**Hand-over after visit: air cylinder for assembly presses**

The customer builds small presses and clamping fixtures. He needs a large-bore, double-acting air cylinder with a single rod, and his frames are already drilled for one.

- **Volume:** 12,000 a year over all strokes. The first stroke is 40 mm, +1/0. Longer ones follow and should share parts.
- **Force at 6 bar:** at least 6.5 kN out and 6 kN back.
- **Pressure:** up to 10 bar working. No yielding at 15 bar proof.
- **Mounting, ISO 15552:** either end bolts to the frame with four M12 bolts on a 110 mm square, reaching 20 to 25 mm in. Centring pilots are 60 d11, the rear one 6 mm high. Mounting faces are 200 mm apart.
- **Rod end:** M27x2, 54 mm long, its shoulder 65 mm ahead of the front face when retracted.
- **Air:** two G1/2 ports on the same side. Air is filtered to 40 microns and not oiled.
- **Room:** a bay 155 mm square, pipe fittings excluded.
- **Mass:** 7.5 kg at most, as one fitter lifts it overhead.
- **Motion:** up to 450 mm/s, about ten cycles a minute over two shifts. It must land softly at both ends, and the fitter must be able to adjust that from outside.
- **Sensing:** switches on the outside must detect the piston.
- **Surroundings:** indoor workshop, -10 to 60 °C.
- **Service:** seals renewed on site with hand tools.
- **Delivery:** rod thread and ports protected in transit.
- **Cost:** €90 to make, packed.

Our works has machining, presses, sheet metal, welding, plastics moulding, plating and painting. Regular suppliers cover castings, forgings, extrusions, cold-formed and sintered parts, springs, rubber and standard hardware.

The designer's answer:

**What the press asks for**

1. **Bore 125, rod 32.** A push of 6.5 kN at 0.6 MPa needs 10,830 mm², a bore of 117. The next standard bore down, 100, gives only 4.7 kN. A 125 bore gives 12,272 mm² × 0.6 = 7,363 N out. Less the rod's 804 mm², it gives 6,881 N back. A 25 mm rod would be thinner than its own M27 thread.

2. **Load cases.** Working pressure of 10 bar pushes with 12.3 kN. Proof pressure of 15 bar parts the covers with 18.4 kN, or 4.6 kN at each of four corners.

**Holding 18 kN together, and letting it apart again**

3. **Round tube and four tie rods.** The alternative is a square extruded profile with the covers screwed to it. That needs its own large die and eight tapped holes in every barrel. A round tube is only sawn, faced and bored before anodising, and a new stroke changes just the lengths of tube, tie rods and piston rod. A crimped barrel would be cheaper still, but could not be opened for new seals.

4. **Barrel 132 × 125, 108 long, in 6063-T6.** Hoop stress at proof is 1.5 × 125 / (2 × 3.5) = 27 MPa. Aluminium also lets a magnet's field out to the switches. The bore is hard anodised for the seals.

5. **One nut for two threads.** The standard puts the M12 mounting threads in the corners, where the tie rods also want to be. A 30 mm corner has no room for both side by side. A long sleeve nut puts them in line: the tie rod takes the inner end of its thread and the mounting bolt the outer end. Thread is free for the bolt from 5.6 to 31 mm under the face.

6. **Tie-rod load.** The nuts are tightened to 30 N m: 30 / (0.2 × 0.012) is about 12.5 kN each. Four give 50 kN, or some 28 at -10 °C as aluminium shrinks more, against 18.4 kN at proof, so the joints stay shut. Each nut sits 0.1 under the face. A mounting bolt draws it up that far, then clamps it against the frame, so the rest of the bolt's preload stays out of the tie rod. I estimate 22 kN in the tie rod then, still to be tested.

**Covers that are bracket, manifold and bearing housing**

7. **Cast, not milled from solid.** Blocks for both covers would weigh about 8.6 kg. At an assumed €5 a kilogram, that is €43 of a €90 target before cutting starts. Iron castings fail on mass: corners and floors alone hold about 0.3 litre, and iron there adds some 1.4 kg.

8. **Gravity die casting in A356, heat treated to T6.** The nose is 9.5 to 12 mm thick round its bush, next to ribs of 3.8. Pressure die casting tends to trap gas in such thick metal, which leaks once bored and blisters in heat treatment. The gravity die asks for a rim about 4 thick at its tip, a 7 floor in the spigot, pockets drafted 2° and 1 mm of stock on machined faces. Eight ribs tie the hub to the rim and the corners.

9. **Port and needle side by side.** Each cover is 46 thick. The port lies at mid-thickness, 14 to one side of centre, and the cushion needle 14 to the other. The covers are opposite hands, so the ports line up. The port face is milled flat so that sealing washers seat.

**Landing softly on a 40 mm stroke**

10. **Air cushion, not rubber bumpers.** A bumper's stiffness is fixed, and the fitter must be able to adjust the landing. A 40 mm boss on each side of the piston enters a floating lip seal. Trapped air then leaves through a 9 mm drilling, past a needle and through an 8 mm seat. Incoming air lifts the seal and passes through the ring between boss and throat: π/4 × (41.5² − 40²) = 96 mm².

11. **One piston forging for every stroke.** The cushion works over the last 40 mm, which suits longer strokes. Here it covers practically the whole travel, so the needle also sets the speed. A piston with shorter bosses, turned from the same forging, would avoid this but is one more part to stock. I gave the needle 7.5 mm of lift instead, where its gap exceeds the 50 mm² seat, but the speed check below shows that this is not enough.

**Piston and rod**

12. **Piston 47.6 wide, forged 6061-T6.** Body length fixes the width: 108 − 2 × 10 of spigot − 40.4 of travel. Hollow faces leave a 10 mm web. The rim carries two lip seals, with a guide ring over a magnet strip between them. The piston lands on the rim's solid part. The thin wall outside each seal groove slopes back by 0.5.

13. **Rod of chromed C45 bar.** Only its ends are machined. An M16 screw clamps the piston on: 100 N m gives about 31 kN, against a proof pull of 17.2 kN. The rod runs in a PTFE-lined bush 40 long, because the air brings no oil.

**How each piece is made**

- Covers: gravity die-cast, T6, turned, port face milled, drilled, tapped, painted. Spigot, throat and bush seat are cut in one chucking, so they share an axis.
- Barrel: drawn tube, sawn, faced, fine bored, anodised, polished.
- Piston: forged, T6, turned. Rod: ends turned, flats milled.
- Tie rods: C45 wire, threads rolled, nickel plated.
- Sleeve nuts: cold-formed C10C, pierced, tapped, nickel plated. At 96,000 a year, turning would waste most of a 24 mm bar.
- Needles: brass, turned, socket broached.
- Port plugs and thread cap: moulded. Label: die-cut film.
- Bought: seals, O-rings, bush, guide ring, magnet strip, piston screw, rod nut, snap rings.

**Assembly, ports upward**

1. Put the O-ring and piston on the rod; fit the screw with thread locker.
2. Fit magnet, guide ring and piston seals; grease, and slide into the barrel.
3. Press the bush into the front cover; fit the rod seal.
4. Fit cushion seal, barrel O-ring, needle with its O-ring, and snap ring to each cover.
5. Push on both covers, pass the tie rods through and tighten the nuts crosswise.
6. Leak test; add rod nut, cap, plugs and label.

**Check against the brief**

- Stroke: met, 40.4 against 40 to 41, if the tolerances of barrel, spigots and piston together take no more than 0.4.
- Shared parts: met. Only barrel, tie rods, piston rod and the label's print change with stroke. With shorter bosses, this stroke's piston will share only its forging, and its screw may differ too.
- Force: met, 7.36 kN out and 6.88 kN back, before seal friction.
- Proof at 15 bar: off the frame at 20 °C, each tie rod carries at most 12.5 + 4.6 = 17.1 kN. That is 203 MPa in its thread (84.3 mm²), 150 MPa in the nut's neck (114 mm²) and 81 MPa on the cast seat (212 mm²). Yield is about 340 MPa for C45, 180 for soft C10C and the casting, and 170 for the barrel with its 27, so these should hold. The ribbed covers and the piston's web are to be tested.
- Working at 10 bar: bolted to a frame, the tie rod may see 25 kN. That is 118 MPa on the cast seat, 219 MPa in the nut's neck and 297 MPa in the tie rod's thread, and proof pressure there adds 1.5 kN; to be tested. At 60 °C aluminium outgrows steel by about 0.075 mm, for some 7 kN more, on or off the frame. Soft C10C would yield, so nuts and tie rods must be ordered with a work-hardened yield that covers this; reducing the 0.1 would not spare soft nuts, which reach 211 MPa at proof even off the frame. Bolting both ends stretches the tie rod twice, so that needs its own test.
- Mounting: bolts, both pilots and 200 length met. A bolt reaching 20 engages 14.4 of thread. The rear pilot is 6 high; 4 would save about 15 g but fall 2 short of the brief.
- Rod end: met, M27x2 × 54, shoulder at 65.
- Ports: met, both G1/2 on one side.
- Bay: met, 140 square. Mass: met, 6.6 kg.
- Speed: estimated just over 500 mm/s with needles open; to be tested. **Top speed with a soft landing missed:** braking harder also slows the whole stroke, and at 450 only a tenth of the speed is left for braking. This stroke must get the shorter bosses before release; their length is to be worked out, and the piston screw may have to shrink with them. The model still has the longer bosses.
- Soft landing: adjustable from outside; to be tested. There is no bumper if a needle is left open, so its lift must be limited once the bosses are shorter. The mass to be stopped is still to be asked of the customer.
- Duty: about 9,600 cycles a day. Fatigue of covers, piston and tie rods is to be worked out, for a life the customer has yet to name.
- Sensing, temperature and seal life: to be tested.
- Unoiled air, filtered to 40 microns: lined bush and greased seals; life to be tested.
- Service: met. Four nuts free one cover.
- Transit protection: met, by cap and plugs.
- Cost: not costed; all pieces, assembly and packing must be priced against the €90 before release. Cast covers, plain tube, cold-formed nuts and the shared piston forging serve it.

design.py (build123d, millimetres) builds the pieces and their assembly, and ends with product, the parts list, where each made piece names the folder of its shop programs. Its other words: bodies: what moves as one, the first standing still; joins: how the copies of a body hold; joints: a tree, each at 0 in the pose drawn; holds_by: the pair that keeps a setting, or hand, or load; loose: taken away before the rest moves; flexible: thin and springy; stops: copies that meet at the end of a range; order: each copy with the way it comes from, and how far; show: about six seconds of the product at work; comes_out: pulls right out; part_of: the larger machine; yearly: how many are made in a year; spec: the ratings, loads, sizes and flows of such a product.

FILE: design.py
"""Double-acting tie-rod air cylinder to ISO 15552, with a magnetic piston and an adjustable cushion at each end."""
from functools import cache
from math import asin, degrees, radians, tan

from build123d import *


BORE, STROKE, ROD = 125, 40, 32
TRAVEL = STROKE + 0.4  # from stop to stop, as the stroke is sold +1/0
BARREL_D, BARREL_L = 132, 68 + STROKE
MOUTH_D, MOUTH_L = 127.2, 3  # leads the seals into the barrel
LEAD_L = 2  # lead-ins on the rod and in its socket

# Covers: z runs outward from the barrel's seat, y towards the ports.
FRONT, REAR = 1, -1  # the side of x on which the port lies
SIDE, COVER_T, CORNER_R, EDGE_R, FACE_R = 140, 46, 9, 1, 2.5
DRAFT, CORE_DRAFT = 1, 2
CAST_STOCK = 1  # on the machined faces
LUG, HUB_D, RIB_TOP, POCKET_R = 30, 63, 44, 3.5
RIM, RIB = 4.8, 3.8  # thick enough at their tips to fill in a gravity die
LEDGE_Z, FLOOR_Z, FLOOR_D = 6, -3, 110  # stepped floor of the pockets
BOLT_SQUARE, PILOT_D, REAR_END, NOSE_END = 110, 59.8, COVER_T + 6, COVER_T + 45
PILOT_END, NOSE_D, NOSE_TIP_D = COVER_T + 18, 56, 54
NUT_HOLE, NUT_BORE = 17.5, 24.5
NUT_SEAT = 31.5
SPIGOT_D, SPIGOT_L = BORE - 0.1, 10
CAST_FACE = -SPIGOT_L - CAST_STOCK
GLAND_D, GLAND_W, GLAND_Z = 120.2, 4.15, -7.5  # groove of the barrel O-ring
THROAT_D, RECESS_END = 41.5, 37.5  # takes the piston's cushion boss and backs the heel of the cushion seal
GALLERY_D, GALLERY_Z, GALLERY_L = 46, 4, 27  # leads the air round that boss to the port and the valve
CORE_D, CORE_END = 40.5, 43  # mouth of the hub's core, and its end in the rear cover
WELL_X, WELL_Y, WELL_D, WELL_Z = 6, 42, 24, 9  # cores out the metal under the port
SEAL_H, SEAL_GROOVE, LIP_SQUEEZE = 7, 8, 1  # all lip seals
BARREL_RING, ROD_RING, NEEDLE_RING = (118, 3), (28, 2.5), (9.5, 1.5)  # O-rings, bore and cord
CUSHION_SEAL_D, CUSHION_SEAL_Z = 50, -7.5
HEEL_D, HEEL_H, STUDS, STUD_W = 48, 5.5, 8, 2  # body of the cushion seal and the studs that air passes between
BUSH_BORE, BUSH_D, BUSH_L, LAND_D = ROD + 0.05, 36, 40, 33  # ISO 3547 bush as pressed into its H7 seat
ROD_SEAL_D, ROD_SEAL_Z, WIPER_D = 42, 80, 38  # groove of the rod seal
BUSH_END = RECESS_END + BUSH_L

# Ports and cushion valves
OFFSET, PORT_Z, NEEDLE_Z = 14, 23, 11
PORT_BOSS = 12.5, 23, 31  # x, z and width
NEEDLE_BOSS = 12, 8, 26
PORT_FACE = SIDE / 2  # milled flat, so that any collar or sealing washer seats
PORT_D, PORT_PITCH, PORT_DEPTH = 20.96, 1.814, 20  # ISO 16030 port, G1/2: 14.5 of full thread and the tap's lead
PORT_DRILL, PORT_FLOOR, PASSAGE_D, PASSAGE_END = 19, 47, 12, 7
VALVE_D, VALVE_LEAD = 12, 1
VALVE_M, VALVE_PITCH, VALVE_FLOOR, VALVE_TAPPED, SEAT_Y = 10, 1, 49, 31.5, 30  # M10x1
BYPASS_D, BYPASS_Y, ORIFICE_D = 9, 35, 8  # from the chamber to the needle, and through its seat into the recess
NEEDLE_L, NEEDLE_HEAD_D, NEEDLE_HEAD, NEEDLE_BEVEL = 32.5, VALVE_D - 0.15, 8, 0.5
NEEDLE_KEY, KEY_DEPTH, KEY_PILOT = 4, 3, 4  # hexagon socket
TIP_D, STEM_D, CONE_L, STEM_L, NECK_D, NECK_W = 3.5, 8.5, 5.5, 8.5, 8.5, 2
NEEDLE_GLAND_D, NEEDLE_GLAND_Z = 9.6, 27
NEEDLE_LIFT, NEEDLE_SET = 7.5, 2
SHUT, OPEN = -360 * NEEDLE_SET / VALVE_PITCH, 360 * (NEEDLE_LIFT - NEEDLE_SET) / VALVE_PITCH
SHUT_Y = SEAT_Y - CONE_L * (ORIFICE_D - TIP_D) / (STEM_D - TIP_D)
CLIP_WIRE, CLIP_GAP = 1, 5  # DIN 7993 B12, hooped in its groove by the needle's bevel
CLIP_GROOVE_D, CLIP_GROOVE_W = 13, 1.2  # square for a disc cutter, where DIN 7993 has it half-round
CLIP_RAMP = 0.6  # leads the O-ring out of that groove
CLIP_Y = SHUT_Y + NEEDLE_LIFT + NEEDLE_L + 0.15
CLIP_FLANK = CLIP_Y - CLIP_GROOVE_W / 2

# Piston: z runs from its middle towards the rod.
PISTON_D, PISTON_W = BORE - 1, BARREL_L - 2 * SPIGOT_L - TRAVEL
WEB, DISH_INNER, DISH_OUTER, DISH_DRAFT, DISH_R = 10, 52, 98, 5, 5
CUSHION = 40
BOSS_D, BOSS_TIP_D, BOSS_LEAD, BOSS_END = 40, 38, 4, PISTON_W / 2 + CUSHION + 6  # cushion bosses
RIM_GAP = 0.5  # keeps the end stop off the wall of the seal groove
HUB_GAP = 1  # lets air from the cushion seal onto the face at the end of the stroke
PISTON_SEAL_D, PISTON_SEAL_Z = 110, 12
BAND_D, BAND_W, BAND_T, MAGNET_D, MAGNET_W, MAGNET_T = 121.9, 15, 1.5, 112, 5, 4.5  # wear ring over the magnet
ROD_SEAT, SOCKET_LEAD_D, SCREW_SEAT, SCREW_HOLE, SCREW_BORE = 22, 33.4, -48, 17, 28
SCREW_M, SCREW_PITCH, SCREW_L, SCREW_KEY = 16, 2, 100, 14  # ISO 4762

# Piston rod: z runs from its inner end to its tip.
ROD_D, ROD_OUT = ROD - 0.04, 119  # chromed bar, f7
ROD_L = BARREL_L - SPIGOT_L - PISTON_W / 2 - ROD_SEAT + COVER_T + ROD_OUT
ROD_M, ROD_PITCH, SHOULDER = 27, 2, ROD_L - 54  # ISO 15552 rod end, M27x2
RELIEF_D, RELIEF_W = 24, 4.15
FLATS, FLATS_D, FLATS_L, FLATS_NECK, FLATS_R = 27, 31, 13, 14, 2
ROD_GLAND_D, ROD_GLAND_W, ROD_GLAND_Z = 28, 3.15, 4
ROD_TAPPED, ROD_DRILLED = 38, 44
ROD_NUT_AF, ROD_NUT_T = 41, 13.5
ROD_TURN, NUT_TURN, NUT_Z = 33, 4, SHOULDER + 1

# Tie rods and sleeve nuts
TIE_M, TIE_PITCH, TIE_D = 12, 1.75, 10.78  # rolled M12, 6g once plated
TIE_L, TIE_THREAD, TIE_POINT_D, TIE_POINT = BARREL_L + 30, 17, 9, 1.5
SLEEVE_D, SLEEVE_HEAD_D = 17, 24
SLEEVE_SUNK = 0.1  # a mounting bolt draws the nut against the mounting, which spares the tie rod and the far seat its preload
SLEEVE_L, SLEEVE_HEAD = 45.5, COVER_T - SLEEVE_SUNK - NUT_SEAT
SOCKET_AF, SOCKET_MOUTH = 14, 17
SOCKET_DEPTH = 5.5

# Shipping covers and label
PLUG_FLANGE, PLUG_T, PLUG_BORE, PLUG_DEPTH = 26, 1.2, 16.5, 8.8
PLUG_TIP_D, PLUG_D = PORT_DRILL - 0.4, PORT_DRILL + 0.4  # wedges in the crests of G1/2
PLUG_L = PLUG_DEPTH + PLUG_T
CAP_L, CAP_T, CAP_R = 48, 1.6, 5
CAP_DRAFT = 0.55  # stretches onto the rod's thread
LABEL_L, LABEL_W, LABEL_T = 40, 20, 0.2
LABEL_WRAP = degrees(2 * LABEL_W / BARREL_D)

UP = (Align.CENTER, Align.CENTER, Align.MIN)


def slope(angle):
    return tan(radians(angle))


def turned(*outline):
    """A solid of revolution about z, from the corners (diameter, z) of its section."""
    with BuildPart() as solid:
        with BuildSketch(Plane.XZ):
            with BuildLine():
                Polyline([(d / 2, z) for d, z in outline], close=True)
            make_face()
        revolve(axis=Axis.Z)
    return solid.part


def ring(inner, outer, z, width):
    return turned((inner, z), (outer, z), (outer, z + width), (inner, z + width))


def stepped(start, *steps):
    """Cylinders in a row along z: each step is a diameter and the z at which it ends."""
    outline = [(0, start)]
    for d, end in steps:
        outline += [(d, outline[-1][1]), (d, end)]
    return turned(*outline, (0, outline[-1][1]))


def upright(x, z):
    """The axis of a hole in a cover's port face."""
    return Location((x, 0, z), (-90, 0, 0))


def boss(side, x, z, width):
    """Metal round a port or valve: a round back on a drafted foot, kept between two ribs."""
    with BuildPart() as metal:
        with BuildSketch(Plane.XZ) as section:
            with Locations((side * x, -SPIGOT_L)):
                height = SPIGOT_L + z + width / 2
                Trapezoid(width + 2 * height * slope(CORE_DRAFT), height, 90 - CORE_DRAFT, align=(Align.CENTER, Align.MIN))
            fillet(section.vertices().group_by(Axis.Y)[-1], width / 2)
        extrude(amount=-SIDE / 2)
        with BuildSketch():
            Polygon((0, 0), (0, SIDE), (side * SIDE, SIDE), align=None)
        extrude(amount=COVER_T, both=True, mode=Mode.INTERSECT)
    return metal.part


@cache
def pockets(hand):
    """The eight hollows between a cover's rim, ribs, hub and bosses."""
    with BuildSketch() as mouth:
        Rectangle(SIDE - 2 * RIM, SIDE - 2 * RIM)
        with GridLocations(SIDE, SIDE, 2, 2):
            RectangleRounded(2 * LUG, 2 * LUG, LUG / 2, mode=Mode.SUBTRACT)
        fillet(mouth.vertices().group_by(lambda v: round(max(abs(v.X), abs(v.Y))))[-1], POCKET_R)
        Circle(HUB_D / 2, mode=Mode.SUBTRACT)
    with BuildPart() as hollow:
        with BuildSketch(-Plane.XY.offset(RIB_TOP)) as cells:
            add(mouth.sketch)
            with PolarLocations(0, 4, angular_range=180):
                Rectangle(2 * SIDE, RIB, mode=Mode.SUBTRACT)
            fillet(cells.vertices(Select.LAST), POCKET_R)
        extrude(amount=RIB_TOP - FLOOR_Z, taper=CORE_DRAFT)
        add(turned((FLOOR_D, FLOOR_Z), (2 * SIDE, FLOOR_Z), (2 * SIDE, LEDGE_Z), (FLOOR_D + 2, LEDGE_Z)), mode=Mode.SUBTRACT)
        add(boss(1, *PORT_BOSS), mode=Mode.SUBTRACT)
        add(boss(-1, *NEEDLE_BOSS), mode=Mode.SUBTRACT)
        fillet(hollow.edges().filter_by_position(Axis.Z, FLOOR_Z - 1, RIB_TOP - 1), EDGE_R)
        extrude(Pos(0, 0, RIB_TOP) * mouth.sketch, amount=COVER_T + 2 - RIB_TOP, taper=-2 * CORE_DRAFT)
        if hand == REAR:
            mirror(about=Plane.YZ, mode=Mode.REPLACE)
    return hollow.part


def cored(d, end):
    """A drafted blind hole, cast into the face of the spigot."""
    with BuildPart(Plane.XY.offset(CAST_FACE)) as core:
        depth = end - CAST_FACE
        Cone(d / 2, d / 2 - depth * slope(CORE_DRAFT), depth, align=UP)
        fillet(core.edges().group_by(Axis.Z)[-1], 2 * EDGE_R)
    return core.part


def cover_shell(hand, core_end):
    """The ribbed block of either cover, with the faces that stay as cast. A slide forms the port face, without draft."""
    with BuildPart() as shell:
        Box(SIDE, SIDE, COVER_T + CAST_STOCK, align=UP)
        draft(shell.faces().filter_by(Axis.Z, reverse=True).sort_by(Axis.Y)[:-1], Plane.XY, DRAFT)
        fillet(shell.edges().group_by(Axis.Z)[1], CORNER_R)
        fillet(shell.edges().group_by(Axis.Z)[0], EDGE_R)
        fillet(shell.edges().group_by(Axis.Z)[-1], FACE_R)
        add(stepped(0, (SPIGOT_D, CAST_FACE)))
        add(pockets(hand), mode=Mode.SUBTRACT)
        add([cored(CORE_D, core_end), Pos(hand * WELL_X, WELL_Y) * cored(WELL_D, WELL_Z)], mode=Mode.SUBTRACT)
    return shell.part


def cover(hand, pilot, core_end):
    """A cover with its pilot, seal grooves, nut seats, port and cushion valve."""
    with BuildPart() as block:
        add(cover_shell(hand, core_end))
        add([ring(0, 2 * SIDE, z, SIDE) for z in (-SPIGOT_L - SIDE, COVER_T)], mode=Mode.SUBTRACT)  # faced on both sides
        add(pilot)
        add(ring(GLAND_D, BORE, GLAND_Z, GLAND_W), mode=Mode.SUBTRACT)
        add(turned((SPIGOT_D - 1, -SPIGOT_L), (BORE, -SPIGOT_L), (SPIGOT_D, 1 - SPIGOT_L)), mode=Mode.SUBTRACT)  # lead-in
        add(stepped(-SPIGOT_L, (GALLERY_D, CUSHION_SEAL_Z), (CUSHION_SEAL_D, CUSHION_SEAL_Z + SEAL_GROOVE), (THROAT_D, GALLERY_Z),
                    (GALLERY_D, GALLERY_Z + GALLERY_L), (THROAT_D, RECESS_END)), mode=Mode.SUBTRACT)
        with Locations((0, 0, COVER_T)), GridLocations(BOLT_SQUARE, BOLT_SQUARE, 2, 2):
            CounterBoreHole(NUT_HOLE / 2, NUT_BORE / 2, COVER_T - NUT_SEAT)
        with Locations(upright(hand * OFFSET, PORT_Z)):
            add(stepped(SIDE, (PORT_D, PORT_FACE - PORT_DEPTH), (PORT_DRILL, PORT_FLOOR), (PASSAGE_D, PASSAGE_END)), mode=Mode.SUBTRACT)
        with Locations(upright(-hand * OFFSET, NEEDLE_Z)):
            add(stepped(SIDE, (VALVE_D, VALVE_FLOOR), (VALVE_M, VALVE_TAPPED), (VALVE_M - VALVE_PITCH, SEAT_Y),
                        (ORIFICE_D, PASSAGE_END)), mode=Mode.SUBTRACT)
            add(ring(0, CLIP_GROOVE_D, CLIP_FLANK, CLIP_GROOVE_W), mode=Mode.SUBTRACT)
            for y, lead in (PORT_FACE, VALVE_LEAD), (CLIP_FLANK, CLIP_RAMP):  # lead-ins for the needle's O-ring
                add(turned((0, y), (VALVE_D + 2 * lead * slope(30), y), (VALVE_D, y - lead), (0, y - lead)), mode=Mode.SUBTRACT)
        with Locations((-hand * OFFSET, BYPASS_Y, -SPIGOT_L)):
            Cylinder(BYPASS_D / 2, SPIGOT_L + NEEDLE_Z, align=UP, mode=Mode.SUBTRACT)
    return block.part


def make_front_cover():
    nose = turned((0, COVER_T), (PILOT_D, COVER_T), (PILOT_D, PILOT_END - 2), (NOSE_D, PILOT_END), (NOSE_TIP_D, NOSE_END - 0.5),
                  (NOSE_TIP_D - 1, NOSE_END), (0, NOSE_END))
    with BuildPart() as front:
        add(cover(FRONT, nose, RECESS_END - CAST_STOCK))
        add(turned((0, RECESS_END), (BUSH_D + 1, RECESS_END), (BUSH_D, RECESS_END + 1.5), (BUSH_D, BUSH_END), (0, BUSH_END)),
            mode=Mode.SUBTRACT)
        add(stepped(NOSE_END, (WIPER_D, ROD_SEAL_Z + SEAL_GROOVE), (ROD_SEAL_D, ROD_SEAL_Z), (LAND_D, BUSH_END)), mode=Mode.SUBTRACT)
    return front.part


def make_rear_cover():
    with BuildPart(Plane.XY.offset(COVER_T)) as pilot:
        Cylinder(PILOT_D / 2, REAR_END - COVER_T, align=UP)
        fillet(pilot.edges().group_by(Axis.Z)[-1], EDGE_R)
    return cover(REAR, pilot.part, CORE_END)


def make_barrel():
    return turned((MOUTH_D, 0), (BARREL_D, 0), (BARREL_D, BARREL_L), (MOUTH_D, BARREL_L), (BORE, BARREL_L - MOUTH_L), (BORE, MOUTH_L))


def dish():
    """The hollow in each face of the piston."""
    with BuildPart() as hollow:
        lean, top = PISTON_W * slope(DISH_DRAFT), (WEB + PISTON_W) / 2
        add(turned((DISH_INNER - lean, top), (DISH_INNER, WEB / 2), (DISH_OUTER, WEB / 2), (DISH_OUTER + lean, top)))
        fillet(hollow.edges().filter_by(GeomType.CIRCLE).group_by(Axis.Z)[0], DISH_R)
    return hollow.part


def make_piston():
    with BuildPart() as piston:
        face, edge = PISTON_W / 2, PISTON_W / 2 - RIM_GAP
        add(turned((0, 0), (PISTON_D, 0), (PISTON_D, edge - 1), (PISTON_D - 2, edge), (PISTON_SEAL_D, face), (BOSS_D, face),
                   (BOSS_D, BOSS_END - BOSS_LEAD), (BOSS_TIP_D, BOSS_END), (0, BOSS_END)))
        add(dish(), mode=Mode.SUBTRACT)
        add(ring(BOSS_D, DISH_INNER, PISTON_W / 2 - HUB_GAP, HUB_GAP), mode=Mode.SUBTRACT)
        add(ring(PISTON_SEAL_D, BORE, PISTON_SEAL_Z, SEAL_GROOVE), mode=Mode.SUBTRACT)
        add(ring(BAND_D, BORE, 0, BAND_W / 2), mode=Mode.SUBTRACT)
        add(ring(MAGNET_D, BORE, 0, MAGNET_W / 2), mode=Mode.SUBTRACT)
        mirror(about=Plane.XY)
        add(turned((0, ROD_SEAT), (ROD, ROD_SEAT), (ROD, BOSS_END - LEAD_L), (SOCKET_LEAD_D, BOSS_END), (0, BOSS_END)), mode=Mode.SUBTRACT)
        add(stepped(-BOSS_END, (SCREW_BORE, SCREW_SEAT), (SCREW_HOLE, ROD_SEAT)), mode=Mode.SUBTRACT)
    return piston.part


def make_piston_rod():
    with BuildPart() as rod:
        add(turned((0, 0), (ROD_D - 2, 0), (ROD_D, 1), (ROD_D, SHOULDER - FLATS_NECK - LEAD_L), (FLATS_D, SHOULDER - FLATS_NECK),
                   (FLATS_D, SHOULDER - 0.5), (FLATS_D - 1, SHOULDER), (ROD_M, SHOULDER), (ROD_M, ROD_L - 1.5), (RELIEF_D, ROD_L), (0, ROD_L)))
        add(ring(RELIEF_D, ROD, SHOULDER, RELIEF_W), mode=Mode.SUBTRACT)
        add(ring(ROD_GLAND_D, ROD, ROD_GLAND_Z, ROD_GLAND_W), mode=Mode.SUBTRACT)
        add(stepped(0, (SCREW_M, ROD_TAPPED), (SCREW_M - SCREW_PITCH, ROD_DRILLED)), mode=Mode.SUBTRACT)
        with BuildPart(mode=Mode.PRIVATE) as flat:
            with BuildSketch(Plane.XZ), Locations((FLATS / 2, SHOULDER - FLATS_L)):
                RectangleRounded(ROD, ROD, FLATS_R, align=Align.MIN)
            extrude(amount=FLATS / 2, both=True)
        with PolarLocations(0, 4):
            add(flat.part, mode=Mode.SUBTRACT)
    return rod.part


def make_tie_rod():
    with BuildPart() as rod:
        add(turned((0, 0), (TIE_POINT_D, 0), (TIE_M, TIE_POINT), (TIE_M, TIE_THREAD), (TIE_D, TIE_THREAD), (TIE_D, TIE_L / 2), (0, TIE_L / 2)))
        mirror(about=Plane.XY.offset(TIE_L / 2))
    return rod.part


def sleeve_outline():
    """From the mouth of the thread round the outside to the floor of the socket."""
    neck = SLEEVE_L - SLEEVE_HEAD
    return [(TIE_M + 1, 0), (SLEEVE_D - 1, 0), (SLEEVE_D, 0.5), (SLEEVE_D, neck), (SLEEVE_HEAD_D, neck),
            (SLEEVE_HEAD_D, SLEEVE_L - 0.5), (SLEEVE_HEAD_D - 1, SLEEVE_L), (SOCKET_MOUTH, SLEEVE_L),
            (SOCKET_AF - 1, SLEEVE_L - 1.5), (SOCKET_AF - 1, SLEEVE_L - SOCKET_DEPTH)]


def make_sleeve_nut():
    """The tie rod takes the inner part of its thread, a mounting bolt the outer part."""
    floor = SLEEVE_L - SOCKET_DEPTH
    with BuildPart() as nut:
        add(turned(*sleeve_outline(), (TIE_M, floor), (TIE_M, 0.5)))
        with BuildSketch(Plane.XY.offset(floor)):
            RegularPolygon(SOCKET_AF / 2, 6, major_radius=False)
        extrude(amount=SOCKET_DEPTH, mode=Mode.SUBTRACT)
    return nut.part


def make_needle():
    neck = NEEDLE_L - NEEDLE_HEAD
    with BuildPart() as needle:
        add(turned((0, 0), (TIP_D, 0), (STEM_D, CONE_L), (STEM_D, STEM_L), (VALVE_M, STEM_L + VALVE_PITCH), (VALVE_M, neck),
                   (NEEDLE_HEAD_D, neck), (NEEDLE_HEAD_D, NEEDLE_L - NEEDLE_BEVEL), (NEEDLE_HEAD_D - 2 * NEEDLE_BEVEL, NEEDLE_L),
                   (0, NEEDLE_L)))
        add(ring(NECK_D, VALVE_D, neck - NECK_W, NECK_W), mode=Mode.SUBTRACT)
        add(ring(NEEDLE_GLAND_D, VALVE_D, NEEDLE_GLAND_Z, NECK_W), mode=Mode.SUBTRACT)
        with BuildSketch(Plane.XY.offset(NEEDLE_L)):
            RegularPolygon(NEEDLE_KEY / 2, 6, major_radius=False)
        extrude(amount=-KEY_DEPTH, mode=Mode.SUBTRACT)
        add(stepped(NEEDLE_L, (NEEDLE_KEY + 0.1, NEEDLE_L - KEY_PILOT)), mode=Mode.SUBTRACT)
    return needle.part


def make_port_plug():
    return turned((0, -PLUG_L), (PLUG_TIP_D, -PLUG_L), (PLUG_D, 0), (PLUG_FLANGE, 0), (PLUG_FLANGE, PLUG_T), (PLUG_BORE + 1, PLUG_T),
                  (PLUG_BORE, PLUG_T - 0.5), (PLUG_BORE - 0.5, 0.5 - PLUG_DEPTH), (PLUG_BORE - 1.5, -PLUG_DEPTH), (0, -PLUG_DEPTH))


def cap_form(wall):
    """The inside of the thread cap, grown by wall."""
    radius, length = ROD_M / 2 + wall, CAP_L - CAP_T + wall
    with BuildPart() as form:
        Cone(radius, radius - length * slope(CAP_DRAFT), length, align=UP)
        fillet(form.edges().group_by(Axis.Z)[-1], CAP_R - CAP_T + wall)
    return form.part


def make_thread_cap():
    with BuildPart() as cap:
        add(cap_form(CAP_T))
        add(cap_form(0), mode=Mode.SUBTRACT)
    return cap.part


def make_label():
    with BuildPart() as label:
        with BuildSketch(Plane.XZ):
            with Locations((BARREL_D / 2, 0)):
                Rectangle(LABEL_T, LABEL_L, align=(Align.MIN, Align.CENTER))
        revolve(axis=Axis.Z, revolution_arc=LABEL_WRAP)
    return label.part


def make_lip_seal(inner, outer):
    """A U-ring with its lips unsqueezed: heel on z = 0, lips towards the pressure at +z."""
    wall = outer - inner
    flank = [(0.4, 0), (0.4, SEAL_H / 2), (-LIP_SQUEEZE, SEAL_H - 1), (0.4, SEAL_H), (0.3 * wall, SEAL_H), (0.4 * wall, SEAL_H / 2)]
    return turned(*[(outer - step, z) for step, z in flank], *[(inner + step, z) for step, z in reversed(flank)])


def make_cushion_seal():
    """Floats in its groove. Trapped air presses its heel, on z = 0, onto the cover; incoming air lifts it and passes between the studs."""
    with BuildPart() as seal:
        add(turned((BOSS_D + 0.4, 0), (HEEL_D, 0), (HEEL_D, HEEL_H), (HEEL_D - 3, HEEL_H), (BOSS_D + 3.5, SEAL_H / 2), (BOSS_D + 2, SEAL_H),
                   (BOSS_D, SEAL_H), (BOSS_D - LIP_SQUEEZE, SEAL_H - 0.5), (BOSS_D + 0.4, SEAL_H / 2)))
        with PolarLocations(CUSHION_SEAL_D / 2 - 0.1, STUDS):
            Box(STUD_W, STUD_W, SEAL_H, align=(Align.MAX, Align.CENTER, Align.MIN))
    return seal.part


def make_rod_seal():
    reach = NOSE_END - ROD_SEAL_Z - SEAL_GROOVE
    with BuildPart() as seal:
        add(make_lip_seal(ROD, ROD_SEAL_D))
        add(turned((ROD + 2, 0), (WIPER_D, 0), (WIPER_D, 1 - reach), (ROD + 1, -reach), (ROD - 0.2, -reach)))  # wiper
    return seal.part


def make_split_ring(inner, outer, width, gap):
    with BuildPart() as band:
        add(ring(inner, outer, -width / 2, width))
        Box(outer, gap, width, align=(Align.MIN, Align.CENTER, Align.CENTER), mode=Mode.SUBTRACT)
    return band.part


def make_o_ring(bore, cord):
    with BuildPart() as o_ring:
        Torus((bore + cord) / 2, cord / 2)
    return o_ring.part


def make_snap_ring():
    with BuildPart() as clip:
        Torus(VALVE_D / 2, CLIP_WIRE / 2, major_angle=360 - degrees(2 * asin(CLIP_GAP / VALVE_D)))
    return clip.part


def make_piston_screw():
    with BuildPart() as screw:
        add(stepped(SCREW_M, (1.5 * SCREW_M, 0), (SCREW_M, -SCREW_L)))
        with BuildSketch(Plane.XY.offset(SCREW_M)):
            RegularPolygon(SCREW_KEY / 2, 6, major_radius=False)
        extrude(amount=-SCREW_M / 2, mode=Mode.SUBTRACT)
    return screw.part


def make_rod_nut():
    with BuildPart() as nut:
        with BuildSketch():
            RegularPolygon(ROD_NUT_AF / 2, 6, major_radius=False)
        extrude(amount=ROD_NUT_T)
        face, bevel = ROD_NUT_AF - 1, 4 * slope(30)
        add(turned((ROD_M, 0), (face, 0), (face + 8, bevel), (face + 8, ROD_NUT_T - bevel), (face, ROD_NUT_T), (ROD_M, ROD_NUT_T)),
            mode=Mode.INTERSECT)
    return nut.part


def station(x, way):
    """A place on the cylinder's axis, with z along way * x and y upward."""
    return Plane((x, 0, SIDE / 2), x_dir=(0, way, 0), z_dir=(way, 0, 0)).location


PISTON_X = BARREL_L / 2 - SPIGOT_L - PISTON_W / 2  # retracted

if __name__ == "__main__":
    front, rear, piston = station(-BARREL_L / 2, -1), station(BARREL_L / 2, 1), station(PISTON_X, -1)
    ends, flip = (front, rear), Rot(180, 0, 0)
    rod = piston * Pos(0, 0, ROD_SEAT)
    ports = [end * upright(hand * OFFSET, PORT_Z) for end, hand in zip(ends, (FRONT, REAR))]
    valves = [end * upright(-hand * OFFSET, NEEDLE_Z) for end, hand in zip(ends, (FRONT, REAR))]
    needles = [valve * Pos(0, 0, SHUT_Y + NEEDLE_SET) for valve in valves]
    corners = GridLocations(BOLT_SQUARE, BOLT_SQUARE, 2, 2).locations
    tie_rod, sleeve_nut = make_tie_rod(), make_sleeve_nut()
    nut_seat = Pos(0, 0, NUT_SEAT + SLEEVE_HEAD - SLEEVE_L)

    assembly = Compound(children=[
        front * make_front_cover(),  # Front cover-1
        rear * make_rear_cover(),  # Rear cover-1
        station(-BARREL_L / 2, 1) * make_barrel(),  # Barrel-1
        *[station(-TIE_L / 2, 1) * corner * tie_rod for corner in corners],  # Tie rod
        *[end * corner * nut_seat * sleeve_nut for end in ends for corner in corners],  # Sleeve nut
        *[end * Pos(0, 0, GLAND_Z + GLAND_W / 2) * make_o_ring(GLAND_D, BARREL_RING[1]) for end in ends],  # Barrel O-ring
        *[end * Pos(0, 0, CUSHION_SEAL_Z + SEAL_GROOVE) * flip * make_cushion_seal() for end in ends],  # Cushion seal
        front * Pos(0, 0, BUSH_END - BUSH_L / 2) * make_split_ring(BUSH_BORE, BUSH_D, BUSH_L, 0.4),  # Rod bush-1
        front * Pos(0, 0, ROD_SEAL_Z + SEAL_GROOVE) * flip * make_rod_seal(),  # Rod seal-1
        *[place * make_needle() for place in needles],  # Cushion needle
        *[place * Pos(0, 0, NEEDLE_GLAND_Z + NECK_W / 2) * make_o_ring(*NEEDLE_RING) for place in needles],  # Needle O-ring
        *[valve * Pos(0, 0, CLIP_Y) * make_snap_ring() for valve in valves],  # Snap ring
        piston * make_piston(),  # Piston-1
        *[side * Pos(0, 0, PISTON_SEAL_Z) * make_lip_seal(PISTON_SEAL_D, BORE) for side in (piston, piston * flip)],  # Piston seal
        piston * make_split_ring(BAND_D, BAND_D + 2 * BAND_T, BAND_W - 0.2, 3),  # Wear ring-1
        piston * make_split_ring(MAGNET_D, MAGNET_D + 2 * MAGNET_T, MAGNET_W - 0.2, 1),  # Magnet-1
        piston * Pos(0, 0, SCREW_SEAT) * flip * make_piston_screw(),  # Piston screw-1
        rod * Rot(0, 0, ROD_TURN) * make_piston_rod(),  # Piston rod-1
        rod * Pos(0, 0, ROD_GLAND_Z + ROD_GLAND_W / 2) * make_o_ring(*ROD_RING),  # Rod O-ring-1
        rod * Pos(0, 0, NUT_Z) * Rot(0, 0, NUT_TURN) * make_rod_nut(),  # Rod nut-1
        rod * Pos(0, 0, NUT_Z + ROD_NUT_T) * make_thread_cap(),  # Thread cap-1
        *[port * Pos(0, 0, PORT_FACE) * make_port_plug() for port in ports],  # Port plug
        station(0, 1) * Rot(0, 0, 90 - LABEL_WRAP / 2) * make_label(),  # Label-1
    ])

AHEAD, BEHIND, ABOVE = [-1, 0, 0], [1, 0, 0], [0, 0, 1]
FACE_X, PORT_X, NEEDLE_X = BARREL_L / 2 + COVER_T, BARREL_L / 2 + PORT_Z, BARREL_L / 2 + NEEDLE_Z
ON_AXIS = [PISTON_X, 0, SIDE / 2]
NUT_HOME, NUT_OFF = (360 * (z - NUT_Z) / ROD_PITCH for z in (SHOULDER, ROD_L))
ENDS = [(1, "Front cover-1", "front cushion", -1), (2, "Rear cover-1", "rear cushion", 1)]


def put(way, travel, *copies):
    return {"put": list(copies), "from": way, "travel": travel}


def thread(male, d, pitch, start, end):
    return {"male": male, "d": d, "pitch": pitch, "from": start, "to": end}


def cover_threads(hand):
    x = hand * OFFSET
    return [thread(False, PORT_D, PORT_PITCH, [x, PORT_FACE, PORT_Z], [x, PORT_FACE - PORT_DEPTH, PORT_Z]),
            thread(False, VALVE_M, VALVE_PITCH, [-x, VALVE_FLOOR, NEEDLE_Z], [-x, VALVE_TAPPED, NEEDLE_Z])]


def cover_steps(n, inside):
    return [put(inside, 20, f"Cushion seal-{n}"), put(inside, 20, f"Barrel O-ring-{n}"),
            {"group": f"needle {n}", "steps": [{"put": [f"Cushion needle-{n}"]}, put(ABOVE, 10, f"Needle O-ring-{n}")]},
            put(ABOVE, 45, f"@needle {n}"), put(ABOVE, 10, f"Snap ring-{n}")]


product = {
    "name": "Tie-rod air cylinder 125 x 40",
    "yearly": 12000,
    "part_of": "air-driven press or clamp",
    "pieces": {
        "Front cover": {"folder": "front_cover", "material": "aluminium A356", "finish": "#aaa698 paint", "threads": cover_threads(FRONT)},
        "Rear cover": {"folder": "rear_cover", "material": "aluminium A356", "finish": "#aaa698 paint", "threads": cover_threads(REAR)},
        "Barrel": {"folder": "barrel", "material": "aluminium 6063-T6", "finish": "aluminium"},
        "Piston": {"folder": "piston", "material": "aluminium 6061-T6", "finish": "aluminium"},
        "Piston rod": {"folder": "piston_rod", "material": "steel C45", "finish": "chrome",
                       "threads": [thread(True, ROD_M, ROD_PITCH, [0, 0, ROD_L], [0, 0, SHOULDER]),
                                   thread(False, SCREW_M, SCREW_PITCH, [0, 0, 0], [0, 0, ROD_TAPPED])]},
        "Tie rod": {"folder": "tie_rod", "material": "steel C45", "finish": "nickel",
                    "threads": [thread(True, TIE_M, TIE_PITCH, [0, 0, z], [0, 0, z + TIE_THREAD]) for z in (0, TIE_L - TIE_THREAD)]},
        "Sleeve nut": {"folder": "sleeve_nut", "material": "cold-heading steel C10C", "finish": "nickel",
                       "threads": [thread(False, TIE_M, TIE_PITCH, [0, 0, 0], [0, 0, SLEEVE_L - SOCKET_DEPTH])]},
        "Cushion needle": {"folder": "needle", "material": "brass C360", "finish": "nickel",
                           "threads": [thread(True, VALVE_M, VALVE_PITCH, [0, 0, STEM_L], [0, 0, NEEDLE_L - NEEDLE_HEAD - NECK_W])]},
        "Port plug": {"folder": "port_plug", "material": "LDPE", "finish": "#2468c0 plastic"},
        "Thread cap": {"folder": "thread_cap", "material": "TPE", "finish": "#2b70c4 plastic"},
        "Label": {"folder": "label", "material": "PET", "finish": "white plastic"},
        "Rod nut": {"bought": f"thin hexagon nut ISO 8675 M{ROD_M}x{ROD_PITCH}", "material": "steel", "finish": "nickel", "grams": 90,
                    "threads": [thread(False, ROD_M, ROD_PITCH, [0, 0, 0], [0, 0, ROD_NUT_T])]},
        "Piston screw": {"bought": f"ISO4762 M{SCREW_M}x{SCREW_L}"},
        "Barrel O-ring": {"bought": "ORING %gx%g" % BARREL_RING, "material": "rubber NBR"},
        "Rod O-ring": {"bought": "ORING %gx%g" % ROD_RING, "material": "rubber NBR"},
        "Needle O-ring": {"bought": "ORING %gx%g" % NEEDLE_RING, "material": "rubber NBR"},
        "Piston seal": {"bought": "pneumatic piston lip seal 125 x 110 x 7, u-cup, 16 bar", "material": "rubber NBR",
                        "finish": "black rubber", "grams": 19},
        "Cushion seal": {"bought": "pneumatic cushion lip seal 40 x 50 x 7, floating, with return slots, 16 bar", "material": "rubber PU",
                         "finish": "#d8c890 plastic", "grams": 5},
        "Rod seal": {"bought": "pneumatic rod lip seal with wiper 32 x 42 x 7/10, u-cup, 16 bar", "material": "rubber PU",
                     "finish": "#24463c plastic", "grams": 5},
        "Rod bush": {"bought": "wrapped composite bush 32 x 36 x 40", "material": "mild steel strip with sintered bronze and PTFE lining",
                     "finish": "bronze", "grams": 64},
        "Wear ring": {"bought": "split piston guide ring 125 x 15 x 1.5", "material": "PTFE", "finish": "white plastic", "grams": 19,
                      "flexible": True},
        "Magnet": {"bought": "rubber-bonded magnet strip 4.8 x 4.5 x 365", "material": "rubber NBR with ferrite",
                   "finish": "brown rubber", "grams": 29},
        "Snap ring": {"bought": "round wire snap ring DIN 7993 B12, in a bore 12, wire 1", "material": "spring steel",
                      "finish": "steel, oiled", "grams": 0.2, "flexible": True},
    },
    "bodies": {
        "frame": ["Barrel-1"],
        "rod": ["Piston rod-1", "Piston-1", "Piston screw-1", "Rod O-ring-1", "Piston seal-1", "Piston seal-2", "Wear ring-1", "Magnet-1"],
        "lock nut": ["Rod nut-1"],
        "cap": ["Thread cap-1"],
        **{valve: [f"Cushion needle-{n}", f"Needle O-ring-{n}"] for n, _, valve, _ in ENDS},
        **{f"plug {n}": [f"Port plug-{n}"] for n in (1, 2)},
    },
    "joins": [
        ["Rod bush-1", "Front cover-1", "press"],
        ["Label-1", "Barrel-1", "glue"],
        ["Piston screw-1", "Piston rod-1", "glue"],  # thread locker, tightened to 100 N m
        *[[f"Piston seal-{n}", "Piston-1", "press"] for n in (1, 2)],  # stretched over the rim into its groove
    ],
    "joints": [
        {"name": "stroke", "type": "turn-slide", "on": "frame", "moves": "rod", "at": ON_AXIS, "axis": AHEAD,
         "range": {"slide": [0, TRAVEL]}, "holds_by": "load"},  # the rod turns all round
        {"name": "lock nut", "type": "screw", "on": "rod", "moves": "lock nut", "at": ON_AXIS, "axis": AHEAD, "pitch": ROD_PITCH,
         "range": [NUT_HOME, NUT_OFF], "comes_out": True},  # jams against the user's fork or coupler
        {"name": "cap", "type": "slide", "on": "rod", "moves": "cap", "at": ON_AXIS, "axis": AHEAD,
         "range": [0, ROD_L - SHOULDER], "loose": True},  # sticks on the thread, pulled off before use
        *[{"name": valve, "type": "screw", "on": "frame", "moves": valve, "at": [way * NEEDLE_X, OFFSET, SIDE / 2 + VALVE_FLOOR],
           "axis": ABOVE, "pitch": VALVE_PITCH, "range": [SHUT, OPEN], "holds_by": [f"Needle O-ring-{n}", copy]}
          for n, copy, valve, way in ENDS],
        *[{"name": f"plug {n}", "type": "slide", "on": "frame", "moves": f"plug {n}", "at": [way * PORT_X, -OFFSET, SIDE],
           "axis": ABOVE, "range": [0, 3 * PLUG_L], "loose": True} for n, _, _, way in ENDS],  # sticks in the port, pulled out before use
    ],
    "stops": [
        {"joint": "stroke.slide", "at": 0, "between": ["Piston-1", "Rear cover-1"]},
        {"joint": "stroke.slide", "at": TRAVEL, "between": ["Piston-1", "Front cover-1"]},
        {"joint": "lock nut", "at": NUT_HOME, "between": ["Rod nut-1", "Piston rod-1"]},
        *[{"joint": valve, "at": SHUT, "between": [f"Cushion needle-{n}", copy]} for n, copy, valve, _ in ENDS],
        *[{"joint": valve, "at": OPEN, "between": [f"Cushion needle-{n}", f"Snap ring-{n}"]} for n, _, valve, _ in ENDS],
    ],
    "order": [
        {"put": ["Barrel-1"]},
        {"group": "piston", "steps": [
            {"put": ["Piston rod-1"]}, put(BEHIND, 12, "Rod O-ring-1"), put(BEHIND, 65, "Piston-1"), put(BEHIND, 115, "Piston screw-1"),
            # The magnet strip is wrapped into its groove, and the rings are spread over the rim
            put(BEHIND, 80, "Magnet-1"), put(BEHIND, 80, "Wear ring-1"), put(AHEAD, 240, "Piston seal-1"), put(BEHIND, 70, "Piston seal-2")]},
        put(AHEAD, 150, "@piston"),  # bore, bosses, rod and all seals greased
        {"group": "front", "steps": [
            {"put": ["Front cover-1"]}, put(BEHIND, 90, "Rod bush-1"), put(AHEAD, 15, "Rod seal-1"), *cover_steps(1, BEHIND)]},
        put(AHEAD, 180, "@front"),
        {"group": "rear", "steps": [{"put": ["Rear cover-1"]}, *cover_steps(2, AHEAD)]},
        put(BEHIND, 50, "@rear"),
        put(BEHIND, 175, *[f"Tie rod-{n}" for n in (1, 2, 3, 4)]),
        put(AHEAD, 50, *[f"Sleeve nut-{n}" for n in (1, 2, 3, 4)]),
        put(BEHIND, 50, *[f"Sleeve nut-{n}" for n in (5, 6, 7, 8)]),  # crosswise to 30 N m
        put(AHEAD, 60, "Rod nut-1"),
        put(AHEAD, 45, "Thread cap-1"),
        put(ABOVE, 15, "Port plug-1", "Port plug-2", "Label-1"),
    ],
    "show": [
        {"move": {"plug 1": 3 * PLUG_L, "plug 2": 3 * PLUG_L, "front cushion": 360, "rear cushion": 360}, "seconds": 1},
        *2 * [{"move": {"stroke.slide": TRAVEL}, "seconds": 1.25}, {"move": {"stroke.slide": 0}, "seconds": 1.25}],
    ],
    "spec": {
        "size": [2 * FACE_X + REAR_END - COVER_T + ROD_OUT - (ROD_L - NUT_Z) + ROD_NUT_T + CAP_L, SIDE, SIDE / 2 + PORT_FACE + PLUG_T],
        "grams": 6600,
        "mates": [*[[copy, "G1/2 port", [way * PORT_X, -OFFSET, SIDE / 2 + PORT_FACE], ABOVE] for _, copy, _, way in ENDS],
                  ["Front cover-1", "ISO cylinder front 125"], ["Rear cover-1", "ISO cylinder 125"], ["Piston rod-1", "rod thread M27x2"]],
        # At 6 bar the air pulls with 6880 N and pushes with 7360 N
        "work": [{"drive": "stroke.slide", "by": "fluid", "out": "stroke.slide", "travel": STROKE, "newtons": 6880, "rated": 7360}],
        "loads": [{"in": "Barrel-1", "bar": 10}, {"joint": "stroke.slide", "newtons": 12270}],
        # The way past each needle, while the boss stands in its cushion seal
        "flows": [{"of": "air", "bar": 10, "in": [way * PORT_X, -OFFSET, SIDE / 2 + PORT_FLOOR + 3],
                   "out": [way * (PISTON_X + PISTON_W / 3), OFFSET, SIDE / 2 + BYPASS_Y], "bore": 3,
                   "open": {"stroke.slide": TRAVEL * (way < 0), valve: OPEN}, "shut": {"stroke.slide": TRAVEL * (way < 0), valve: SHUT}}
                  for _, _, valve, way in ENDS],
    },
}
